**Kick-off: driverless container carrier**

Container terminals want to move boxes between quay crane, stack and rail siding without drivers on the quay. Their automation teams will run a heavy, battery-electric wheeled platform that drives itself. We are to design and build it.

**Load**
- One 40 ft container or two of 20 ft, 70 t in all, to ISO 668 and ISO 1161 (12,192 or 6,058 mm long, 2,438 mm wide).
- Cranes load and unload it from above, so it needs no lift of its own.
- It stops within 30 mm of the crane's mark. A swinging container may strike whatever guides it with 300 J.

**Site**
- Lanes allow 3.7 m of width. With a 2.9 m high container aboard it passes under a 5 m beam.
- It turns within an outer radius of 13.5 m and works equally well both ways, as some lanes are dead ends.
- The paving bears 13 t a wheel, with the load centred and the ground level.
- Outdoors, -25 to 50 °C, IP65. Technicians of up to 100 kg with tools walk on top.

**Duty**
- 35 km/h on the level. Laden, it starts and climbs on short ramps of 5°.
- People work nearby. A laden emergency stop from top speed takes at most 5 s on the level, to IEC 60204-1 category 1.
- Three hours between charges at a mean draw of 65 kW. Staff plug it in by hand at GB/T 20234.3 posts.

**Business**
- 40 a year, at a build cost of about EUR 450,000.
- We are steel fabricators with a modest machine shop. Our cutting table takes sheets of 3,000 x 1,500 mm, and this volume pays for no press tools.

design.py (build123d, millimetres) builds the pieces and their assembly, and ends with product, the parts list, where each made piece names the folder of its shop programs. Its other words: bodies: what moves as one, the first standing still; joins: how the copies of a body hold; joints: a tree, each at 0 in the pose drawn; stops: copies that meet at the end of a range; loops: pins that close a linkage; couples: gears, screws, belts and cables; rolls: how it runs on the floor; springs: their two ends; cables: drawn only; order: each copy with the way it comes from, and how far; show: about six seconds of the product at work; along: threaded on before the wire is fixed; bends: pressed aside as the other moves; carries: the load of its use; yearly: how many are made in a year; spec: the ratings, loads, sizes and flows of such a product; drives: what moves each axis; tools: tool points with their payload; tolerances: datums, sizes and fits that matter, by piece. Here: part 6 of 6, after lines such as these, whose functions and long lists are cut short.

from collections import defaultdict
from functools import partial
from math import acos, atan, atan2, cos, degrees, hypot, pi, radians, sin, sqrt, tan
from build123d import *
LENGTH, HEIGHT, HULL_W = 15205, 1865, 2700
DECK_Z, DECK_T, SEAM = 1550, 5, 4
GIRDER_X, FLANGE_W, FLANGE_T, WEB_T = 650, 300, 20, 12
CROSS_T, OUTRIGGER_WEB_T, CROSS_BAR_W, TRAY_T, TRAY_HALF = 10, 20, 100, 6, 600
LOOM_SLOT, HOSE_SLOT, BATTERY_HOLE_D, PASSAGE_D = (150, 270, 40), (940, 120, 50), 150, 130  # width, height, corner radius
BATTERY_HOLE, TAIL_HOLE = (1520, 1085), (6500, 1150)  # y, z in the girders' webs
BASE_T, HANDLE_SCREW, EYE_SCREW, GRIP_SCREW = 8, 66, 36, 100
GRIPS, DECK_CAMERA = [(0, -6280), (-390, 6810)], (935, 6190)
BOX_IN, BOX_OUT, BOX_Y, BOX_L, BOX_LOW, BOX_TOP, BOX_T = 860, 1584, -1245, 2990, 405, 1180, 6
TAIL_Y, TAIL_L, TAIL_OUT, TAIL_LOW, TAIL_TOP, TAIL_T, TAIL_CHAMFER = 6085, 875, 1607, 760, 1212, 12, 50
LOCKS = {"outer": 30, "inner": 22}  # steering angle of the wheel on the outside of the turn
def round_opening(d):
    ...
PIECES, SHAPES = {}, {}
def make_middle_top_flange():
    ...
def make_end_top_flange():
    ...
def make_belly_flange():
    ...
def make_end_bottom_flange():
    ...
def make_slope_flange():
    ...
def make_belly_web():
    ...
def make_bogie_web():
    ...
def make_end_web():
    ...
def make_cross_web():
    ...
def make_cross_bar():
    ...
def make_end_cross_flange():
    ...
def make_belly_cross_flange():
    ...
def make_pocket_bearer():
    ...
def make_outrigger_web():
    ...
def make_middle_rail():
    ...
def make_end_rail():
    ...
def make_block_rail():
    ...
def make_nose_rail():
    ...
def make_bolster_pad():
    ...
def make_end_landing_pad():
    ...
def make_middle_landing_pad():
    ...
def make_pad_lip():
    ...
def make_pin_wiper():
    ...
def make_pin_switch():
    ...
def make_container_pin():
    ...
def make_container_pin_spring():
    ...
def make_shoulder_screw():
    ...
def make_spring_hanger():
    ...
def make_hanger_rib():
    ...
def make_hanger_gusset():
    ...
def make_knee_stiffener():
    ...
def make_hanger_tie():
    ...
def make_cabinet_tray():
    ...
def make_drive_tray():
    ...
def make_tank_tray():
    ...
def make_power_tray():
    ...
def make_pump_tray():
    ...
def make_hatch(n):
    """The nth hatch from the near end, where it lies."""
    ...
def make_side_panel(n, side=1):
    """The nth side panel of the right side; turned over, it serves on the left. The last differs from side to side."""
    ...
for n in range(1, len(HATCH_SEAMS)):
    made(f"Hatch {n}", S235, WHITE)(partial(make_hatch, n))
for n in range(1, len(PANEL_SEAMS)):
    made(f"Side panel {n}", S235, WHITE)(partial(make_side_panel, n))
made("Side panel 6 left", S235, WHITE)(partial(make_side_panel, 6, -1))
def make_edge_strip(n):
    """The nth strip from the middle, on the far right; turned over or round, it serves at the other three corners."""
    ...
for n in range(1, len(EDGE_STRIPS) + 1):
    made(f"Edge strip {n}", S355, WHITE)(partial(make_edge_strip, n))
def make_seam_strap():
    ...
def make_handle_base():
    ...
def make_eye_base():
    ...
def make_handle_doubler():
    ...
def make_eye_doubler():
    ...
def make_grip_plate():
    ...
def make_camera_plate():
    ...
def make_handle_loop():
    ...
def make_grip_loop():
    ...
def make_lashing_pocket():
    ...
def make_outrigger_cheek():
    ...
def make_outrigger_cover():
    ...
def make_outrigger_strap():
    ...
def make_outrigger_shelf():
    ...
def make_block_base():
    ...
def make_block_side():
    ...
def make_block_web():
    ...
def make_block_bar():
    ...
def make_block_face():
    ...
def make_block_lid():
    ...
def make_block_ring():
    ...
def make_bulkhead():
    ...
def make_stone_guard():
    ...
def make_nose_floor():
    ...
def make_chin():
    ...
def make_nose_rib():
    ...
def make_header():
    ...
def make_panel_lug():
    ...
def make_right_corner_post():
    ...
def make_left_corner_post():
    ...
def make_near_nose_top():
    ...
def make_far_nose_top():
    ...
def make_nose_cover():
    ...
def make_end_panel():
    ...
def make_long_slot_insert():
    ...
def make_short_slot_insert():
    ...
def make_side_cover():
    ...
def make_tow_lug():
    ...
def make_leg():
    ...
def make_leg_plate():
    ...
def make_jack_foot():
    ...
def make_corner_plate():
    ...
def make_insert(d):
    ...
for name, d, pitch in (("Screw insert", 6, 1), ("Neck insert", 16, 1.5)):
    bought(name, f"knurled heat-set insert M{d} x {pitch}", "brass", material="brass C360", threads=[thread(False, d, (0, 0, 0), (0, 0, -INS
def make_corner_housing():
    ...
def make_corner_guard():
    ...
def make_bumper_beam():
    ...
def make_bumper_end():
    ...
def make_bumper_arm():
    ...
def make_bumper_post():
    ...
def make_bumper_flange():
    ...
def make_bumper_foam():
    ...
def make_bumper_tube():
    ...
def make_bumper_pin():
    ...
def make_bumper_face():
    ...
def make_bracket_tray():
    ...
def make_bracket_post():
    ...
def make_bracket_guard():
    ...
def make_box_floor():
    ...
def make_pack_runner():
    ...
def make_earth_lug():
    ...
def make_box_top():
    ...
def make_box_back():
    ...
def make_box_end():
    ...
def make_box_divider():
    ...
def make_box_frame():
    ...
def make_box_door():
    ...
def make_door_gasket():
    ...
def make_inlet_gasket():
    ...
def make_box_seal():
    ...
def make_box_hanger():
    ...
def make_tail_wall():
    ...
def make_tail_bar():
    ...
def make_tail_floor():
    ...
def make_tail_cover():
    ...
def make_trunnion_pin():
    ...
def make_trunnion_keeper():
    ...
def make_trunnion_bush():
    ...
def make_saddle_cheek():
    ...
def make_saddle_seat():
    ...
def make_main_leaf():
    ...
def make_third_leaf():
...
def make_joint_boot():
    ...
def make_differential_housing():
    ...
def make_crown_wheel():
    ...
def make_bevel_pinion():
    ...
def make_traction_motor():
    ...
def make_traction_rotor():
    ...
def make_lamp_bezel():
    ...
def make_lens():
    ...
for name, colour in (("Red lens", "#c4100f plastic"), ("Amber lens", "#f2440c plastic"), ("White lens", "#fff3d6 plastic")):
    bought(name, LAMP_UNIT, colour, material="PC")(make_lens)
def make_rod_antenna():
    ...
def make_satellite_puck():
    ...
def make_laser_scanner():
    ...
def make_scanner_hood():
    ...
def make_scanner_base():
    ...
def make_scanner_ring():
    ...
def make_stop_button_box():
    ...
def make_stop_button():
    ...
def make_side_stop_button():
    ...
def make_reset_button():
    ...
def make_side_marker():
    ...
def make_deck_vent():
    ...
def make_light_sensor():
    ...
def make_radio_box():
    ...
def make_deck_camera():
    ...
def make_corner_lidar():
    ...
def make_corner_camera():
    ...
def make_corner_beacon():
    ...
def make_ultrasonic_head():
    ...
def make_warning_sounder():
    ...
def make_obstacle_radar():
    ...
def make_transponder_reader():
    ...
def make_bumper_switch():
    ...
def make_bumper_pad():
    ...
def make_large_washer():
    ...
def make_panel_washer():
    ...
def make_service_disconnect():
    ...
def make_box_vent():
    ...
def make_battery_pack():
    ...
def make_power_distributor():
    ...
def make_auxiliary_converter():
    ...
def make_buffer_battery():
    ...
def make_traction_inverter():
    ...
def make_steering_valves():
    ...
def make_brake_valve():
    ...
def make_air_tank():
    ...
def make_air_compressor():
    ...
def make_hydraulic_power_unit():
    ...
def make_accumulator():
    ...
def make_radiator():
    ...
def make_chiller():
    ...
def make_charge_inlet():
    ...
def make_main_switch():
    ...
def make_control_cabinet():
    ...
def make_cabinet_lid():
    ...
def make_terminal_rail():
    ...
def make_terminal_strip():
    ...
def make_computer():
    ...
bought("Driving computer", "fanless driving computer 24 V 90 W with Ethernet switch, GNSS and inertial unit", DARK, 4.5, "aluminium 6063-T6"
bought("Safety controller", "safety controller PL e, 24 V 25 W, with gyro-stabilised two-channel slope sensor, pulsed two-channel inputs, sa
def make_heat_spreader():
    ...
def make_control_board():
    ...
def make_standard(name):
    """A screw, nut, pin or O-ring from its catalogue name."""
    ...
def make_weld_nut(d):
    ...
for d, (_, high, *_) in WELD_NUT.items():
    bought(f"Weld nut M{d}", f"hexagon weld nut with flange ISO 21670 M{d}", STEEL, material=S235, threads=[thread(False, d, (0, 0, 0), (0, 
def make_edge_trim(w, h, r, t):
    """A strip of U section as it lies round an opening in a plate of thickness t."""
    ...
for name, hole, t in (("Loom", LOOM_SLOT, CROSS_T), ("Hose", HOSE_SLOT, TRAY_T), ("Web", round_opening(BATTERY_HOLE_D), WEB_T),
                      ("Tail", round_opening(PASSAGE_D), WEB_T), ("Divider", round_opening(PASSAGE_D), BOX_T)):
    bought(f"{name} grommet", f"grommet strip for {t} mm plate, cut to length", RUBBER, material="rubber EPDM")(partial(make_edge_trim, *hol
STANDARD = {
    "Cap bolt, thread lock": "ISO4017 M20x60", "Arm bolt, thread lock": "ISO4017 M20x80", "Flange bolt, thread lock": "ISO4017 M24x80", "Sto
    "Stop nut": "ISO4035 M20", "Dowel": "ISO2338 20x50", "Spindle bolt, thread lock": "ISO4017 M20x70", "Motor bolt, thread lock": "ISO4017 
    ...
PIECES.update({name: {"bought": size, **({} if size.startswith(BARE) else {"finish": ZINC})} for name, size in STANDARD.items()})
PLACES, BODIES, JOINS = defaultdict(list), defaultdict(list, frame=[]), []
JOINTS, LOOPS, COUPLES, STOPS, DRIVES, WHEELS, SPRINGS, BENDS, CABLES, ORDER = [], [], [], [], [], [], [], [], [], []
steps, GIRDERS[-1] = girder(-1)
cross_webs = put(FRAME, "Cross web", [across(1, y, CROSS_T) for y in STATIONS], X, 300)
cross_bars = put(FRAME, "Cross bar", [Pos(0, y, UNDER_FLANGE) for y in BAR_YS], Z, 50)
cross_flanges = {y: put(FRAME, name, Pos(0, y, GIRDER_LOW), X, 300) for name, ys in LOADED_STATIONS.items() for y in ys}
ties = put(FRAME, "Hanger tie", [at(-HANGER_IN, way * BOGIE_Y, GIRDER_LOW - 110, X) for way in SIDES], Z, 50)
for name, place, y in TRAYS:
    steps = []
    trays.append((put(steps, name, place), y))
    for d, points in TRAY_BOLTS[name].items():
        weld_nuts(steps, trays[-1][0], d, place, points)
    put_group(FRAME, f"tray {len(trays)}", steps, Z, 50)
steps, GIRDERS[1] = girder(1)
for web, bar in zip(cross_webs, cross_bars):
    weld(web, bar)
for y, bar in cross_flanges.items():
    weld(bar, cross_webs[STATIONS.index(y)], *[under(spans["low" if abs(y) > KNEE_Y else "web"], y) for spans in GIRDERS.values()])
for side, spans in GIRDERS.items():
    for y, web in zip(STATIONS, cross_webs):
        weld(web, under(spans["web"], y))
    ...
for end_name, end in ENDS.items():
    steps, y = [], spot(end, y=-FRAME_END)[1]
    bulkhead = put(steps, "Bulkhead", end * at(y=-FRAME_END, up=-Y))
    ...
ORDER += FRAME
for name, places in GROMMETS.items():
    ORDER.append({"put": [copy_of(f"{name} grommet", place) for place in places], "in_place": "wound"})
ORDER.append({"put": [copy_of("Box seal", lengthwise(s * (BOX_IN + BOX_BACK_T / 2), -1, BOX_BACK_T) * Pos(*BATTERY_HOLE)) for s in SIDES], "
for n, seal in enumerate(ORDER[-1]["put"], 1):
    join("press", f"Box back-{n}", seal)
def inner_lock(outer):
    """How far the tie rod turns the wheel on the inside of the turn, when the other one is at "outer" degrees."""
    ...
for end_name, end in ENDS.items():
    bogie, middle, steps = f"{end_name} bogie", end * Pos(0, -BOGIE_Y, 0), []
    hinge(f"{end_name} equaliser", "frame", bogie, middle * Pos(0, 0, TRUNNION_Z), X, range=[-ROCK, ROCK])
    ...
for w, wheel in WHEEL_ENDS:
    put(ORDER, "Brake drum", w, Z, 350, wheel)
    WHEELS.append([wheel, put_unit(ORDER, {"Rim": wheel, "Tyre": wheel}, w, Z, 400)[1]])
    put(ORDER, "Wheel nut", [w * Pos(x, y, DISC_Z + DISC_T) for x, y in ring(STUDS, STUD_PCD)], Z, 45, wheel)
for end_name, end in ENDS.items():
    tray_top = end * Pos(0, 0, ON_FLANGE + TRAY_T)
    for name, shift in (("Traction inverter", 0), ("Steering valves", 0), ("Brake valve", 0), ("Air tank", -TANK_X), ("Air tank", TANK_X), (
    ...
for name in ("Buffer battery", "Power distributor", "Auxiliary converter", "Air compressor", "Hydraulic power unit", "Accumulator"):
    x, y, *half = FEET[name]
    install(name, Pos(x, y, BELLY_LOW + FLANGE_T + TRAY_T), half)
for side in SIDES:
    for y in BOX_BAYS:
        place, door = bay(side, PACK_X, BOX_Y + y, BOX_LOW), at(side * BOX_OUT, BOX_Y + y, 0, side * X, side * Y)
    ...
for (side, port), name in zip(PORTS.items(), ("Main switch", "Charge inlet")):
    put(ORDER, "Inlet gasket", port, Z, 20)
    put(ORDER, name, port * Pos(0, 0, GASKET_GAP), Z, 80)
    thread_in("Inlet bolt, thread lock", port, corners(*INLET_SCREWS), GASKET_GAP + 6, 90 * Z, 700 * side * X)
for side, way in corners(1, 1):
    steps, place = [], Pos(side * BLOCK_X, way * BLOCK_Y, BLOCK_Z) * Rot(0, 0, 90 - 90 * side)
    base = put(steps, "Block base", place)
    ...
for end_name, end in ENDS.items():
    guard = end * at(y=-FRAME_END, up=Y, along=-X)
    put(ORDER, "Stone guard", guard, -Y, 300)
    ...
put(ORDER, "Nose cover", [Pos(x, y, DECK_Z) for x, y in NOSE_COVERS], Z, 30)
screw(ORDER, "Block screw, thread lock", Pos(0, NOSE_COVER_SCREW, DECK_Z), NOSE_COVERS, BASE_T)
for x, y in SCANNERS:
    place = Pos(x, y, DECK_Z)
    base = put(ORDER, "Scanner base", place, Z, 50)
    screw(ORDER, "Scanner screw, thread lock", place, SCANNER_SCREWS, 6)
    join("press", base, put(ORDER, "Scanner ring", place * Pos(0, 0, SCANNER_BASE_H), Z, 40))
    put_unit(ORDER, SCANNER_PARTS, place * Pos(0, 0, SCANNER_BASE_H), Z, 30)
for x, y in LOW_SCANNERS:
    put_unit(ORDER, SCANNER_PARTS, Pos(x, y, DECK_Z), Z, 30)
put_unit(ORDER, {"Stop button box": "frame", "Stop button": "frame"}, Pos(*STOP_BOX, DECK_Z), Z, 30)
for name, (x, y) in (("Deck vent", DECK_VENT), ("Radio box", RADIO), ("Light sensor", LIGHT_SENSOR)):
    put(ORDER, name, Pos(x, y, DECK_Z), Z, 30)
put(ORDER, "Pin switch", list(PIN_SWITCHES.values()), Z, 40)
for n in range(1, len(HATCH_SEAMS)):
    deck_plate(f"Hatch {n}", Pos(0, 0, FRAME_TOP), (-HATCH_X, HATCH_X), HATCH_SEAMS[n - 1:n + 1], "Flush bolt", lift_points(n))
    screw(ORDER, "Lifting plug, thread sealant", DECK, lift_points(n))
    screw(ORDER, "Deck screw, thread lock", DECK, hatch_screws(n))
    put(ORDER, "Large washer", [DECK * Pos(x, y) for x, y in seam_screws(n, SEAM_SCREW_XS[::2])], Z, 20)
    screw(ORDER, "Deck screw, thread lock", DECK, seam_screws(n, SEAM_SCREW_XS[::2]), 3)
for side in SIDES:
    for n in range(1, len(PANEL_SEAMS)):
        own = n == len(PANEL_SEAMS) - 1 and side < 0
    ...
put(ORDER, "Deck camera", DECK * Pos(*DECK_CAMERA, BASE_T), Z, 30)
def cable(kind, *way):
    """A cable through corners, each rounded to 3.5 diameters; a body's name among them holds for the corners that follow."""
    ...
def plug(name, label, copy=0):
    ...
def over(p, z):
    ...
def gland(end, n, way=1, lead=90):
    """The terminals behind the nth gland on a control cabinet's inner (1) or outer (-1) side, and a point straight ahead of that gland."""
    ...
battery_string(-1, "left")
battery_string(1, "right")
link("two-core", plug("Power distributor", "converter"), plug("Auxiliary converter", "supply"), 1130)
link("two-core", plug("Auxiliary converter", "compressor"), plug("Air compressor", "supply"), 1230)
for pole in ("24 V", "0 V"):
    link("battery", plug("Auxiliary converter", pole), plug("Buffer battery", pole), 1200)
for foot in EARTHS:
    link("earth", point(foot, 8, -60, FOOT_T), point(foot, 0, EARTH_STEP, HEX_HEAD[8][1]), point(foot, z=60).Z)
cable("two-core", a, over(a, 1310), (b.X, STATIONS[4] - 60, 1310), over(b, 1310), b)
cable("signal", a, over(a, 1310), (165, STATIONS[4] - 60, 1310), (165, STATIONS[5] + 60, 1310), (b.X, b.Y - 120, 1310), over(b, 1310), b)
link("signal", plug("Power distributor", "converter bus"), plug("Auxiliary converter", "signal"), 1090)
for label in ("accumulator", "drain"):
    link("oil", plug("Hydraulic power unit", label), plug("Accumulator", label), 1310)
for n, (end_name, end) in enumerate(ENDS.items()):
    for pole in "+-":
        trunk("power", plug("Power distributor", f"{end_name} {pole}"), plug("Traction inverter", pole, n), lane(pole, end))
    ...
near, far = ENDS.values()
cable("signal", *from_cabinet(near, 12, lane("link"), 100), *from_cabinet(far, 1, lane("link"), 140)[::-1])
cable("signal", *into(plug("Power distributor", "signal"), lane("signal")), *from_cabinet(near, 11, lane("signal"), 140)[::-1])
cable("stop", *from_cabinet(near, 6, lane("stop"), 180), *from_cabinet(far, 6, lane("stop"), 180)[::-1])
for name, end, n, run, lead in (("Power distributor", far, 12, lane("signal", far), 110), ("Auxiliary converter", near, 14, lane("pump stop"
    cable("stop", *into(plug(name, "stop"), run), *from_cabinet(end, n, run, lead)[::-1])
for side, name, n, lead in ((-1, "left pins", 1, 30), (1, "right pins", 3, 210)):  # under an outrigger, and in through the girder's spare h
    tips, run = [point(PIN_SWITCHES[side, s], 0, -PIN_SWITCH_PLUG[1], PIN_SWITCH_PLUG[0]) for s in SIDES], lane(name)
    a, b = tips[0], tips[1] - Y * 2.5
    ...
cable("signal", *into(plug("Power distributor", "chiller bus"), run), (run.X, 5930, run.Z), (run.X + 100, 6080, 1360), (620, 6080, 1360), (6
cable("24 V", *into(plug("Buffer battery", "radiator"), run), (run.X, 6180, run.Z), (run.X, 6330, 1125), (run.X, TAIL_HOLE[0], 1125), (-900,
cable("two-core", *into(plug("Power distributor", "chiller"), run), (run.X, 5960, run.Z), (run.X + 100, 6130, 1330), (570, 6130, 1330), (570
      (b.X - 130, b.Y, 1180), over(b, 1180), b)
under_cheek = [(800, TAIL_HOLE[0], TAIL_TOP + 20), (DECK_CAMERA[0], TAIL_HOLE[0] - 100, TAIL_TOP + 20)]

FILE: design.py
for k, side, b, z in ((11, -1, plug("Radiator", "enable"), 1180), (3, 1, Vector(*DECK_CAMERA, DECK_Z + BASE_T - 14), TAIL_TOP + 20)):
    start, ahead = gland(far, k, lead=30)
    cable("signal", start, ahead, over(ahead, 1240), (side * 600, ahead.Y, 1240), (side * 600, TAIL_HOLE[0], TAIL_HOLE[1] + 50), (side * 740, TAIL_HOLE[0], TAIL_HOLE[1] + 50), *under_cheek * (side > 0), over(b, z), b)


def copies(name, shape):
    return [place * shape for place in PLACES[name]]


if __name__ == "__main__":
    assembly = Compound(children=[
        *copies("Middle top flange", make_middle_top_flange()),  # Middle top flange
        *copies("End top flange", make_end_top_flange()),  # End top flange
        *copies("Belly flange", make_belly_flange()),  # Belly flange
        *copies("End bottom flange", make_end_bottom_flange()),  # End bottom flange
        *copies("Slope flange", make_slope_flange()),  # Slope flange
        *copies("Belly web", make_belly_web()),  # Belly web
        *copies("Bogie web", make_bogie_web()),  # Bogie web
        *copies("End web", make_end_web()),  # End web
        *copies("Cross web", make_cross_web()),  # Cross web
        *copies("Cross bar", make_cross_bar()),  # Cross bar
        *copies("End cross flange", make_end_cross_flange()),  # End cross flange
        *copies("Belly cross flange", make_belly_cross_flange()),  # Belly cross flange
        *copies("Pocket bearer", make_pocket_bearer()),  # Pocket bearer
        *copies("Outrigger web", make_outrigger_web()),  # Outrigger web
        *copies("Middle rail", make_middle_rail()),  # Middle rail
        *copies("End rail", make_end_rail()),  # End rail
        *copies("Block rail", make_block_rail()),  # Block rail
        *copies("Nose rail", make_nose_rail()),  # Nose rail
        *copies("Bolster pad", make_bolster_pad()),  # Bolster pad
        *copies("End landing pad", make_end_landing_pad()),  # End landing pad
        *copies("Middle landing pad", make_middle_landing_pad()),  # Middle landing pad
        *copies("Pad lip", make_pad_lip()),  # Pad lip
        *copies("Pin wiper", make_pin_wiper()),  # Pin wiper
        *copies("Pin switch", make_pin_switch()),  # Pin switch
        *copies("Container pin", make_container_pin()),  # Container pin
        *copies("Container pin spring", make_container_pin_spring()),  # Container pin spring
        *copies("Shoulder screw, thread lock", make_shoulder_screw()),  # Shoulder screw, thread lock
        *copies("Spring hanger", make_spring_hanger()),  # Spring hanger
        *copies("Hanger rib", make_hanger_rib()),  # Hanger rib
        *copies("Hanger gusset", make_hanger_gusset()),  # Hanger gusset
        *copies("Knee stiffener", make_knee_stiffener()),  # Knee stiffener

        *copies("Hanger tie", make_hanger_tie()),  # Hanger tie
        *copies("Cabinet tray", make_cabinet_tray()),  # Cabinet tray
        *copies("Drive tray", make_drive_tray()),  # Drive tray
        *copies("Tank tray", make_tank_tray()),  # Tank tray
        *copies("Power tray", make_power_tray()),  # Power tray
        *copies("Pump tray", make_pump_tray()),  # Pump tray
        *copies("Hatch 1", make_hatch(1)),  # Hatch 1
        *copies("Hatch 2", make_hatch(2)),  # Hatch 2
        *copies("Hatch 3", make_hatch(3)),  # Hatch 3
        *copies("Hatch 4", make_hatch(4)),  # Hatch 4
        *copies("Hatch 5", make_hatch(5)),  # Hatch 5
        *copies("Hatch 6", make_hatch(6)),  # Hatch 6
        *copies("Hatch 7", make_hatch(7)),  # Hatch 7
        *copies("Hatch 8", make_hatch(8)),  # Hatch 8
        *copies("Side panel 1", make_side_panel(1)),  # Side panel 1
        *copies("Side panel 2", make_side_panel(2)),  # Side panel 2
        *copies("Side panel 3", make_side_panel(3)),  # Side panel 3
        *copies("Side panel 4", make_side_panel(4)),  # Side panel 4
        *copies("Side panel 5", make_side_panel(5)),  # Side panel 5
        *copies("Side panel 6", make_side_panel(6)),  # Side panel 6
        *copies("Side panel 6 left", make_side_panel(6, -1)),  # Side panel 6 left
        *copies("Edge strip 1", make_edge_strip(1)),  # Edge strip 1
        *copies("Edge strip 2", make_edge_strip(2)),  # Edge strip 2
        *copies("Edge strip 3", make_edge_strip(3)),  # Edge strip 3
        *copies("Seam strap", make_seam_strap()),  # Seam strap
        *copies("Handle base", make_handle_base()),  # Handle base
        *copies("Eye base", make_eye_base()),  # Eye base
        *copies("Handle doubler", make_handle_doubler()),  # Handle doubler
        *copies("Eye doubler", make_eye_doubler()),  # Eye doubler
        *copies("Grip plate", make_grip_plate()),  # Grip plate
        *copies("Camera plate", make_camera_plate()),  # Camera plate
        *copies("Handle loop", make_handle_loop()),  # Handle loop
        *copies("Grip loop", make_grip_loop()),  # Grip loop
        *copies("Lashing pocket", make_lashing_pocket()),  # Lashing pocket
        *copies("Outrigger cheek", make_outrigger_cheek()),  # Outrigger cheek
        *copies("Outrigger cover", make_outrigger_cover()),  # Outrigger cover
        *copies("Outrigger strap", make_outrigger_strap()),  # Outrigger strap
        *copies("Outrigger shelf", make_outrigger_shelf()),  # Outrigger shelf
        *copies("Block base", make_block_base()),  # Block base
        *copies("Block side", make_block_side()),  # Block side
        *copies("Block web", make_block_web()),  # Block web
        *copies("Block bar", make_block_bar()),  # Block bar
        *copies("Block face", make_block_face()),  # Block face
        *copies("Block lid", make_block_lid()),  # Block lid
        *copies("Block ring", make_block_ring()),  # Block ring
        *copies("Bulkhead", make_bulkhead()),  # Bulkhead
        *copies("Stone guard", make_stone_guard()),  # Stone guard
        *copies("Nose floor", make_nose_floor()),  # Nose floor
        *copies("Chin", make_chin()),  # Chin
        *copies("Nose rib", make_nose_rib()),  # Nose rib
        *copies("Header", make_header()),  # Header
        *copies("Panel lug", make_panel_lug()),  # Panel lug
        *copies("Right corner post", make_right_corner_post()),  # Right corner post
        *copies("Left corner post", make_left_corner_post()),  # Left corner post
        *copies("Near nose top", make_near_nose_top()),  # Near nose top
        *copies("Far nose top", make_far_nose_top()),  # Far nose top
        *copies("Nose cover", make_nose_cover()),  # Nose cover
        *copies("End panel", make_end_panel()),  # End panel
        *copies("Long slot insert", make_long_slot_insert()),  # Long slot insert
        *copies("Short slot insert", make_short_slot_insert()),  # Short slot insert
        *copies("Side cover", make_side_cover()),  # Side cover
        *copies("Tow lug", make_tow_lug()),  # Tow lug
        *copies("Leg", make_leg()),  # Leg
        *copies("Leg plate", make_leg_plate()),  # Leg plate
        *copies("Jack foot", make_jack_foot()),  # Jack foot
        *copies("Corner plate", make_corner_plate()),  # Corner plate
        *copies("Screw insert", make_insert(6)),  # Screw insert
        *copies("Neck insert", make_insert(16)),  # Neck insert
        *copies("Corner housing", make_corner_housing()),  # Corner housing
        *copies("Corner guard", make_corner_guard()),  # Corner guard
        *copies("Bumper beam", make_bumper_beam()),  # Bumper beam
        *copies("Bumper end", make_bumper_end()),  # Bumper end
        *copies("Bumper arm", make_bumper_arm()),  # Bumper arm
        *copies("Bumper post", make_bumper_post()),  # Bumper post
        *copies("Bumper flange", make_bumper_flange()),  # Bumper flange
        *copies("Bumper foam", make_bumper_foam()),  # Bumper foam
        *copies("Bumper tube", make_bumper_tube()),  # Bumper tube
        *copies("Bumper pin", make_bumper_pin()),  # Bumper pin
        *copies("Bumper face", make_bumper_face()),  # Bumper face
        *copies("Bracket tray", make_bracket_tray()),  # Bracket tray
        *copies("Bracket post", make_bracket_post()),  # Bracket post
        *copies("Bracket guard", make_bracket_guard()),  # Bracket guard
        *copies("Box floor", make_box_floor()),  # Box floor
        *copies("Pack runner", make_pack_runner()),  # Pack runner
        *copies("Earth lug", make_earth_lug()),  # Earth lug
        *copies("Box top", make_box_top()),  # Box top
        *copies("Box back", make_box_back()),  # Box back
        *copies("Box end", make_box_end()),  # Box end
        *copies("Box divider", make_box_divider()),  # Box divider
        *copies("Box frame", make_box_frame()),  # Box frame
        *copies("Box door", make_box_door()),  # Box door
        *copies("Door gasket", make_door_gasket()),  # Door gasket
        *copies("Inlet gasket", make_inlet_gasket()),  # Inlet gasket
        *copies("Box seal", make_box_seal()),  # Box seal
        *copies("Box hanger", make_box_hanger()),  # Box hanger
        *copies("Tail wall", make_tail_wall()),  # Tail wall
        *copies("Tail bar", make_tail_bar()),  # Tail bar
        *copies("Tail floor", make_tail_floor()),  # Tail floor
        *copies("Tail cover", make_tail_cover()),  # Tail cover
        *copies("Trunnion pin", make_trunnion_pin()),  # Trunnion pin
        *copies("Trunnion keeper", make_trunnion_keeper()),  # Trunnion keeper
        *copies("Trunnion bush", make_trunnion_bush()),  # Trunnion bush
        *copies("Saddle cheek", make_saddle_cheek()),  # Saddle cheek
        *copies("Saddle seat", make_saddle_seat()),  # Saddle seat
        *copies("Main leaf", make_main_leaf()),  # Main leaf
        *copies("Third leaf", make_third_leaf()),  # Third leaf
        *copies("Fourth leaf", make_fourth_leaf()),  # Fourth leaf
        *copies("Fifth leaf", make_fifth_leaf()),  # Fifth leaf
        *copies("Pack pad", make_pack_pad()),  # Pack pad
        *copies("U-bolt", make_u_bolt()),  # U-bolt
        *copies("Spring clamp", make_spring_clamp()),  # Spring clamp
        *copies("Bump buffer", make_bump_buffer()),  # Bump buffer
        *copies("Axle beam", make_axle_beam()),  # Axle beam
        *copies("Axle arm", make_axle_arm()),  # Axle arm
        *copies("Top chord", make_top_chord()),  # Top chord
        *copies("Bottom chord", make_bottom_chord()),  # Bottom chord
        *copies("Top beam chord", make_top_beam_chord()),  # Top beam chord
        *copies("Bottom beam chord", make_bottom_beam_chord()),  # Bottom beam chord
        *copies("Arm flange", make_arm_flange()),  # Arm flange
        *copies("Beam cap", make_beam_cap()),  # Beam cap
        *copies("Arm cap", make_arm_cap()),  # Arm cap
        *copies("Axle ear", make_axle_ear()),  # Axle ear
        *copies("Fist cheek", make_fist_cheek()),  # Fist cheek
        *copies("Ear cap", make_ear_cap()),  # Ear cap
        *copies("Kingpin seal", make_kingpin_seal()),  # Kingpin seal
        *copies("Grease nipple", make_grease_nipple()),  # Grease nipple
        *copies("Hose clamp", make_hose_clamp()),  # Hose clamp
        *copies("Anchor plate", make_anchor_plate()),  # Anchor plate
        *copies("Stop lug", make_stop_lug()),  # Stop lug
        *copies("Knuckle", make_knuckle()),  # Knuckle
        *copies("Kingpin", make_kingpin()),  # Kingpin
        *copies("Kingpin shim", make_kingpin_shim()),  # Kingpin shim
        *copies("Kingpin cap", make_kingpin_cap()),  # Kingpin cap
        *copies("Steering arm", make_steering_arm()),  # Steering arm
        *copies("Arm dowel", make_arm_dowel()),  # Arm dowel
        *copies("Pivot pin", make_pivot_pin()),  # Pivot pin
        *copies("Pivot washer", make_pivot_washer()),  # Pivot washer
        *copies("Tie rod", make_tie_rod()),  # Tie rod
        *copies("Rod end", make_rod_end()),  # Rod end
        *copies("Tie rod nut", make_tie_rod_nut()),  # Tie rod nut
        *copies("Fine rod end", make_rod_end()),  # Fine rod end
        *copies("Fine tie rod nut", make_tie_rod_nut()),  # Fine tie rod nut
        *copies("Steering cylinder", make_steering_cylinder()),  # Steering cylinder
        *copies("Piston rod", make_piston_rod()),  # Piston rod
        *copies("Sensor post", make_sensor_post()),  # Sensor post
        *copies("Angle sensor", make_angle_sensor()),  # Angle sensor
        *copies("Sensor shaft", make_sensor_shaft()),  # Sensor shaft
        *copies("Spindle", make_spindle()),  # Spindle
        *copies("Shaft seal", make_shaft_seal()),  # Shaft seal
        *copies("Joint seal", make_joint_seal()),  # Joint seal
        *copies("Spindle cap", make_spindle_cap()),  # Spindle cap
        *copies("Shaft bush", make_shaft_bush()),  # Shaft bush
        *copies("Wheel bearing cone", make_wheel_bearing_cone()),  # Wheel bearing cone
        *copies("Wheel bearing cup", make_wheel_bearing_cup()),  # Wheel bearing cup
        *copies("Kingpin bearing cone", make_kingpin_bearing_cone()),  # Kingpin bearing cone
        *copies("Kingpin bearing cup", make_kingpin_bearing_cup()),  # Kingpin bearing cup
        *copies("Bearing spacer", make_bearing_spacer()),  # Bearing spacer
        *copies("Bearing shim", make_bearing_shim()),  # Bearing shim
        *copies("Nut spacer", make_nut_spacer()),  # Nut spacer
        *copies("Hub seal", make_hub_seal()),  # Hub seal
        *copies("Spindle nut", make_spindle_nut()),  # Spindle nut
        *copies("Lock washer", make_lock_washer()),  # Lock washer
        *copies("Wheel stud", make_wheel_stud()),  # Wheel stud
        *copies("Wheel nut", make_wheel_nut()),  # Wheel nut
        *copies("Hub", make_hub()),  # Hub
        *copies("Planet carrier", make_planet_carrier()),  # Planet carrier
        *copies("Hub cap", make_hub_cap()),  # Hub cap
        *copies("Carrier plate", make_carrier_plate()),  # Carrier plate
        *copies("Carrier sleeve", make_carrier_sleeve()),  # Carrier sleeve
        *copies("Carrier screw, thread lock", make_carrier_screw()),  # Carrier screw, thread lock
        *copies("Planet pin", make_planet_pin()),  # Planet pin
        *copies("Planet needles", make_planet_needles()),  # Planet needles
        *copies("Thrust washer", make_thrust_washer()),  # Thrust washer
        *copies("Planet gear", make_planet_gear()),  # Planet gear
        *copies("Sun gear", make_sun_gear()),  # Sun gear
        *copies("Sun circlip", make_sun_circlip()),  # Sun circlip
        *copies("Ring gear", make_ring_gear()),  # Ring gear
        *copies("Ring circlip", make_ring_circlip()),  # Ring circlip
        *copies("Ring carrier", make_ring_carrier()),  # Ring carrier
        *copies("Wheel brake", make_wheel_brake()),  # Wheel brake
        *copies("Brake drum", make_brake_drum()),  # Brake drum
        *copies("Rim", make_rim()),  # Rim
        *copies("Tyre", make_tyre()),  # Tyre
        *copies("Outer shaft", make_outer_shaft()),  # Outer shaft
        *copies("Inner shaft", make_inner_shaft()),  # Inner shaft
        *copies("Joint boot", make_joint_boot()),  # Joint boot
        *copies("Differential housing", make_differential_housing()),  # Differential housing
        *copies("Crown wheel", make_crown_wheel()),  # Crown wheel
        *copies("Bevel pinion", make_bevel_pinion()),  # Bevel pinion
        *copies("Traction motor", make_traction_motor()),  # Traction motor
        *copies("Traction rotor", make_traction_rotor()),  # Traction rotor
        *copies("Lamp bezel", make_lamp_bezel()),  # Lamp bezel
        *copies("Red lens", make_lens()),  # Red lens
        *copies("Amber lens", make_lens()),  # Amber lens
        *copies("White lens", make_lens()),  # White lens
        *copies("Rod antenna", make_rod_antenna()),  # Rod antenna
        *copies("Satellite puck", make_satellite_puck()),  # Satellite puck
        *copies("Laser scanner", make_laser_scanner()),  # Laser scanner
        *copies("Scanner hood", make_scanner_hood()),  # Scanner hood
        *copies("Scanner base", make_scanner_base()),  # Scanner base
        *copies("Scanner ring", make_scanner_ring()),  # Scanner ring
        *copies("Stop button box", make_stop_button_box()),  # Stop button box
        *copies("Stop button", make_stop_button()),  # Stop button
        *copies("Side stop button", make_side_stop_button()),  # Side stop button
        *copies("Reset button", make_reset_button()),  # Reset button
        *copies("Side marker", make_side_marker()),  # Side marker
        *copies("Deck vent", make_deck_vent()),  # Deck vent
        *copies("Light sensor", make_light_sensor()),  # Light sensor
        *copies("Radio box", make_radio_box()),  # Radio box
        *copies("Deck camera", make_deck_camera()),  # Deck camera
        *copies("Corner lidar", make_corner_lidar()),  # Corner lidar
        *copies("Corner camera", make_corner_camera()),  # Corner camera
        *copies("Corner beacon", make_corner_beacon()),  # Corner beacon
        *copies("Ultrasonic head", make_ultrasonic_head()),  # Ultrasonic head
        *copies("Warning sounder", make_warning_sounder()),  # Warning sounder
        *copies("Obstacle radar", make_obstacle_radar()),  # Obstacle radar
        *copies("Transponder reader", make_transponder_reader()),  # Transponder reader
        *copies("Bumper switch", make_bumper_switch()),  # Bumper switch
        *copies("Bumper pad", make_bumper_pad()),  # Bumper pad
        *copies("Large washer", make_large_washer()),  # Large washer
        *copies("Panel washer", make_panel_washer()),  # Panel washer
        *copies("Service disconnect", make_service_disconnect()),  # Service disconnect
        *copies("Box vent", make_box_vent()),  # Box vent
        *copies("Battery pack", make_battery_pack()),  # Battery pack
        *copies("Power distributor", make_power_distributor()),  # Power distributor
        *copies("Auxiliary converter", make_auxiliary_converter()),  # Auxiliary converter
        *copies("Buffer battery", make_buffer_battery()),  # Buffer battery
        *copies("Traction inverter", make_traction_inverter()),  # Traction inverter
        *copies("Steering valves", make_steering_valves()),  # Steering valves
        *copies("Brake valve", make_brake_valve()),  # Brake valve
        *copies("Air tank", make_air_tank()),  # Air tank
        *copies("Air compressor", make_air_compressor()),  # Air compressor
        *copies("Hydraulic power unit", make_hydraulic_power_unit()),  # Hydraulic power unit
        *copies("Accumulator", make_accumulator()),  # Accumulator
        *copies("Radiator", make_radiator()),  # Radiator
        *copies("Chiller", make_chiller()),  # Chiller
        *copies("Charge inlet", make_charge_inlet()),  # Charge inlet
        *copies("Main switch", make_main_switch()),  # Main switch
        *copies("Control cabinet", make_control_cabinet()),  # Control cabinet
        *copies("Cabinet lid", make_cabinet_lid()),  # Cabinet lid
        *copies("Terminal rail", make_terminal_rail()),  # Terminal rail
        *copies("Terminal strip", make_terminal_strip()),  # Terminal strip
        *copies("Driving computer", make_computer()),  # Driving computer
        *copies("Safety controller", make_computer()),  # Safety controller
        *copies("Heat spreader", make_heat_spreader()),  # Heat spreader
        *copies("Control board", make_control_board()),  # Control board
        *copies("Weld nut M8", make_weld_nut(8)),  # Weld nut M8
        *copies("Weld nut M12", make_weld_nut(12)),  # Weld nut M12
        *copies("Loom grommet", make_edge_trim(*LOOM_SLOT, CROSS_T)),  # Loom grommet
        *copies("Hose grommet", make_edge_trim(*HOSE_SLOT, TRAY_T)),  # Hose grommet
        *copies("Web grommet", make_edge_trim(*round_opening(BATTERY_HOLE_D), WEB_T)),  # Web grommet
        *copies("Tail grommet", make_edge_trim(*round_opening(PASSAGE_D), WEB_T)),  # Tail grommet
        *copies("Divider grommet", make_edge_trim(*round_opening(PASSAGE_D), BOX_T)),  # Divider grommet
        *copies("Cap bolt, thread lock", make_standard(STANDARD["Cap bolt, thread lock"])),  # Cap bolt, thread lock
        *copies("Arm bolt, thread lock", make_standard(STANDARD["Arm bolt, thread lock"])),  # Arm bolt, thread lock
        *copies("Flange bolt, thread lock", make_standard(STANDARD["Flange bolt, thread lock"])),  # Flange bolt, thread lock
        *copies("Stop screw", make_standard(STANDARD["Stop screw"])),  # Stop screw
        *copies("Stop nut", make_standard(STANDARD["Stop nut"])),  # Stop nut
        *copies("Dowel", make_standard(STANDARD["Dowel"])),  # Dowel
        *copies("Spindle bolt, thread lock", make_standard(STANDARD["Spindle bolt, thread lock"])),  # Spindle bolt, thread lock
        *copies("Motor bolt, thread lock", make_standard(STANDARD["Motor bolt, thread lock"])),  # Motor bolt, thread lock
        *copies("Centre bolt, thread lock", make_standard(STANDARD["Centre bolt, thread lock"])),  # Centre bolt, thread lock
        *copies("Clamp bolt, thread lock", make_standard(STANDARD["Clamp bolt, thread lock"])),  # Clamp bolt, thread lock
        *copies("U-bolt nut, thread lock", make_standard(STANDARD["U-bolt nut, thread lock"])),  # U-bolt nut, thread lock
        *copies("Axle dowel", make_standard(STANDARD["Axle dowel"])),  # Axle dowel
        *copies("Hose clamp bolt, thread lock", make_standard(STANDARD["Hose clamp bolt, thread lock"])),  # Hose clamp bolt, thread lock
        *copies("Pivot nut", make_standard(STANDARD["Pivot nut"])),  # Pivot nut
        *copies("Hub O-ring", make_standard(STANDARD["Hub O-ring"])),  # Hub O-ring
        *copies("Oil plug, thread sealant", make_standard(STANDARD["Oil plug, thread sealant"])),  # Oil plug, thread sealant
        *copies("Lifting plug, thread sealant", make_standard(STANDARD["Lifting plug, thread sealant"])),  # Lifting plug, thread sealant
        *copies("Hub cover screw, thread lock", make_standard(STANDARD["Hub cover screw, thread lock"])),  # Hub cover screw, thread lock
        *copies("Small screw", make_standard(STANDARD["Small screw"])),  # Small screw
        *copies("Mount bolt, thread lock", make_standard(STANDARD["Mount bolt, thread lock"])),  # Mount bolt, thread lock
        *copies("Unit bolt, thread lock", make_standard(STANDARD["Unit bolt, thread lock"])),  # Unit bolt, thread lock
        *copies("Board screw, thread lock", make_standard(STANDARD["Board screw, thread lock"])),  # Board screw, thread lock
        *copies("Cover screw, thread lock", make_standard(STANDARD["Cover screw, thread lock"])),  # Cover screw, thread lock
        *copies("Block screw, thread lock", make_standard(STANDARD["Block screw, thread lock"])),  # Block screw, thread lock
        *copies("Reader screw", make_standard(STANDARD["Reader screw"])),  # Reader screw
        *copies("Tail screw, thread lock", make_standard(STANDARD["Tail screw, thread lock"])),  # Tail screw, thread lock
        *copies("Panel screw, thread lock", make_standard(STANDARD["Panel screw, thread lock"])),  # Panel screw, thread lock
        *copies("Deck screw, thread lock", make_standard(STANDARD["Deck screw, thread lock"])),  # Deck screw, thread lock
        *copies("Housing screw", make_standard(STANDARD["Housing screw"])),  # Housing screw
        *copies("Block bolt, thread lock", make_standard(STANDARD["Block bolt, thread lock"])),  # Block bolt, thread lock
        *copies("Bracket bolt, thread lock", make_standard(STANDARD["Bracket bolt, thread lock"])),  # Bracket bolt, thread lock
        *copies("Bumper bolt, thread lock", make_standard(STANDARD["Bumper bolt, thread lock"])),  # Bumper bolt, thread lock
        *copies("Tray bolt, thread lock", make_standard(STANDARD["Tray bolt, thread lock"])),  # Tray bolt, thread lock
        *copies("Inlet bolt, thread lock", make_standard(STANDARD["Inlet bolt, thread lock"])),  # Inlet bolt, thread lock
        *copies("Scanner screw, thread lock", make_standard(STANDARD["Scanner screw, thread lock"])),  # Scanner screw, thread lock
        *copies("Flush bolt", make_standard(STANDARD["Flush bolt"])),  # Flush bolt
        *copies("Fitting bolt", make_standard(STANDARD["Fitting bolt"])),  # Fitting bolt
        *copies("Fitting nut, thread lock", make_standard(STANDARD["Fitting nut, thread lock"])),  # Fitting nut, thread lock
        *copies("Kingpin bolt, thread lock", make_standard(STANDARD["Kingpin bolt, thread lock"])),  # Kingpin bolt, thread lock
        *copies("Sensor bolt, thread lock", make_standard(STANDARD["Sensor bolt, thread lock"])),  # Sensor bolt, thread lock
    ])

PAYLOAD_KG = 70_000
TURN = {"steer 1": LOCKS["outer"], "steer 2": LOCKS["inner"], "steer 3": -round(inner_lock(LOCKS["inner"])) + 1, "steer 4": -round(inner_lock(LOCKS["outer"])) + 1}
product = {
    "name": "Driverless battery-electric container carrier, a heavy wheeled transport robot for 70 t",
    "yearly": 40,
    "pieces": PIECES,
    "bodies": BODIES,

    "joins": JOINS,
    "joints": JOINTS,
    "loops": LOOPS,
    "couples": COUPLES,
    "stops": STOPS,
    "springs": SPRINGS,
    "bends": BENDS,
    "drives": DRIVES,
    "rolls": {"along": [0, -1, 0], "wheels": WHEELS},
    # The payload stands on the landing pads; the tool point marks its middle, on the hatch below it
    "tools": [{"on": "Hatch 5-1", "at": [0, 0, DECK_Z], "payload_kg": PAYLOAD_KG}],
    "carries": [{"on": [f"End landing pad-{n}" for n in range(1, 5)], "newtons": round(9.81 * PAYLOAD_KG)}],
    # Rails
    #   614 V: two strings of three packs, 212 kWh, each through its service disconnect (350 A) to the power distributor's fuses and main contactors. Behind them it feeds
    #     the auxiliary converter (55 A), the chiller or its heater (13 A) and, through the traction contactors, both inverters (260 A lasting, 520 A peak, 70 mm2 a pole).
    #     It floats against the frame, under an insulation monitor; each case is bonded to a bolt of its own, and each motor to its inverter, by 25 mm2.
    #     The inlet charges at 125 A over two cores of 35 mm2. It has two contactors of its own, a protective earth of 25 mm2, and a lead for CC1, CC2, S+, S-, A+, A- and its interlock.
    #     The main contactors stay closed in a stop and on charge, so that converter and chiller run; only the main switch, a battery fault or an insulation fault opens them.
    #     Under 5 C the heater warms the packs' coolant, 12 kWh from -25 C in 1.7 h, and the cell monitors allow neither charge nor regeneration until the cells are over 0 C.
    #   24 V: auxiliary converter, 250 A over 70 mm2 a pole, into the buffer battery; from there through the main switch in the left box and the under-voltage cut-off (23 V),
    #     by two cores of 6 mm2 to each control cabinet (40 A fuse) and two of 10 mm2 to the radiator (40 A fuse; two fans and the pump take 26 A).
    #     Each control board takes 5.3 A from the terminal strip, through 10 A, and has a fuse of its own for each coil, the lamps, the sounders and its processor.
    #   5 V: the regulator on each control board, 0.3 A.
    #   Oil, 140 bar: the pump gives only the flow that is drawn, up to 70 l/min, to the accumulator and both valve blocks. The converter reads pressure, level and temperature,
    #     slows the pump at rest and stops it over 80 C; the cooler takes the 1.5 kW of standing by. Air, 10 bar: compressor to two tanks on each bogie, behind check valves, one for each brake circuit.
    # Drivers and inputs
    #   Traction motor, axles 1 and 4: its bogie's inverter, by U, V and W (70 mm2), a resolver lead and a coolant line. Pump and compressor: the converter's inverters.
    #   Steering cylinders: the bogie's valve block, two hoses each. Wheel brakes: the brake valve, by a service hose and a spring hose each, with the wheel speed lead along them.
    #     Each axle is a service circuit of its own, whose pressure follows the load and the wheels' slip; the service brakes alone stop the vehicle when the battery takes no charge.
    #   The control board in each cabinet, by the signal leads: four steering coils, two service brake coils, the sounders, the radiator's enable input (far end; 0.1 A),
    #     and five lamp lines: tail with the side markers, stop, left, right and white.
    #   Angle sensors, inverters, brake pressures, distributor, converter, chiller and cell monitors: CAN to the control boards and the safety controller.
    #   Pin switches: a lead each side to the driving computer, which doesn't drive off with a 20 ft container until both its pins stand in their castings.
    #   Scanners, lidars, cameras, antennas and ground sensors: the cabinet's outer glands, to the Ethernet switch of the driving computer (near) or the safety controller (far), which a link cable joins.
    # Stop circuit, on the yellow cables; no control board or computer can overrule it
    #   In, each on two channels: five stop buttons, both bumper switches, four safety radars, the inlet's interlock, the accumulator's pressure switch, the shut-off valves' position switches
    #     and four reset keys; and the watchdog pulse of each control board. Those of the near end reach the safety controller over the stop cable, 25 cores of 0.75 mm2.
    #   Out, by force-guided relays: safe torque off on both inverters and on the pump's, the spring brake valves, both steering shut-off valves, the steering coils' supply to each board,
    #     the accumulator's dump valve, and the traction contactors, whose mirror contacts it reads back. Each is safe without current.
    #   Emergency stop (IEC 60204-1, category 1), by a button, a bumper, a lost watchdog pulse, oil under 90 bar or a wheel off its commanded angle: motors and service brakes stop
    #     the vehicle at 0.25 g, still steering. At standstill, after 4.5 s at most, or at once if the speed doesn't fall, all relays drop: no torque, spring brakes on, steering
    #     shut off and locked by its pilot checks, pump off, accumulator empty. It stays latched until a reset key is turned.
    #   Protective stop, by a radar that looks the way of travel: the same ramp, to a monitored standstill on the service brakes. Nothing latches, and the vehicle drives on when the field is clear.
    #   A plug in the inlet only bars travel and steering, as long as it is there.
    #   On a ramp, by the safety controller's slope sensor, more than 20 km/h brings the protective stop.
    # A lead of several cores, and the leads of devices that stand side by side, are drawn as one cable; a coolant line holds flow and return
    "cables": CABLES,
    "tolerances": {"together": [["Knuckle", "Steering arm"]]},
    "order": ORDER,
    "show": [{"move": {"roll": 2500}, "seconds": 2},
             {"move": {"roll": 3500, **TURN}, "seconds": 2},
             {"move": {"roll": 2500, "steer 1": -36, "steer 2": -24, "steer 3": LOCKS["inner"], "steer 4": LOCKS["outer"]}, "seconds": 2.5},
             {"move": {"roll": 0, **dict.fromkeys(TURN, 0)}, "seconds": 2}],
    "spec": {"size": [LENGTH, None, HEIGHT], "grams": 22_000_000, "volts": 614, "watts": 65_000, "run_hours": 3, "ip": 65, "use": "vehicle, outdoor", "celsius": [-25, 50]},
}
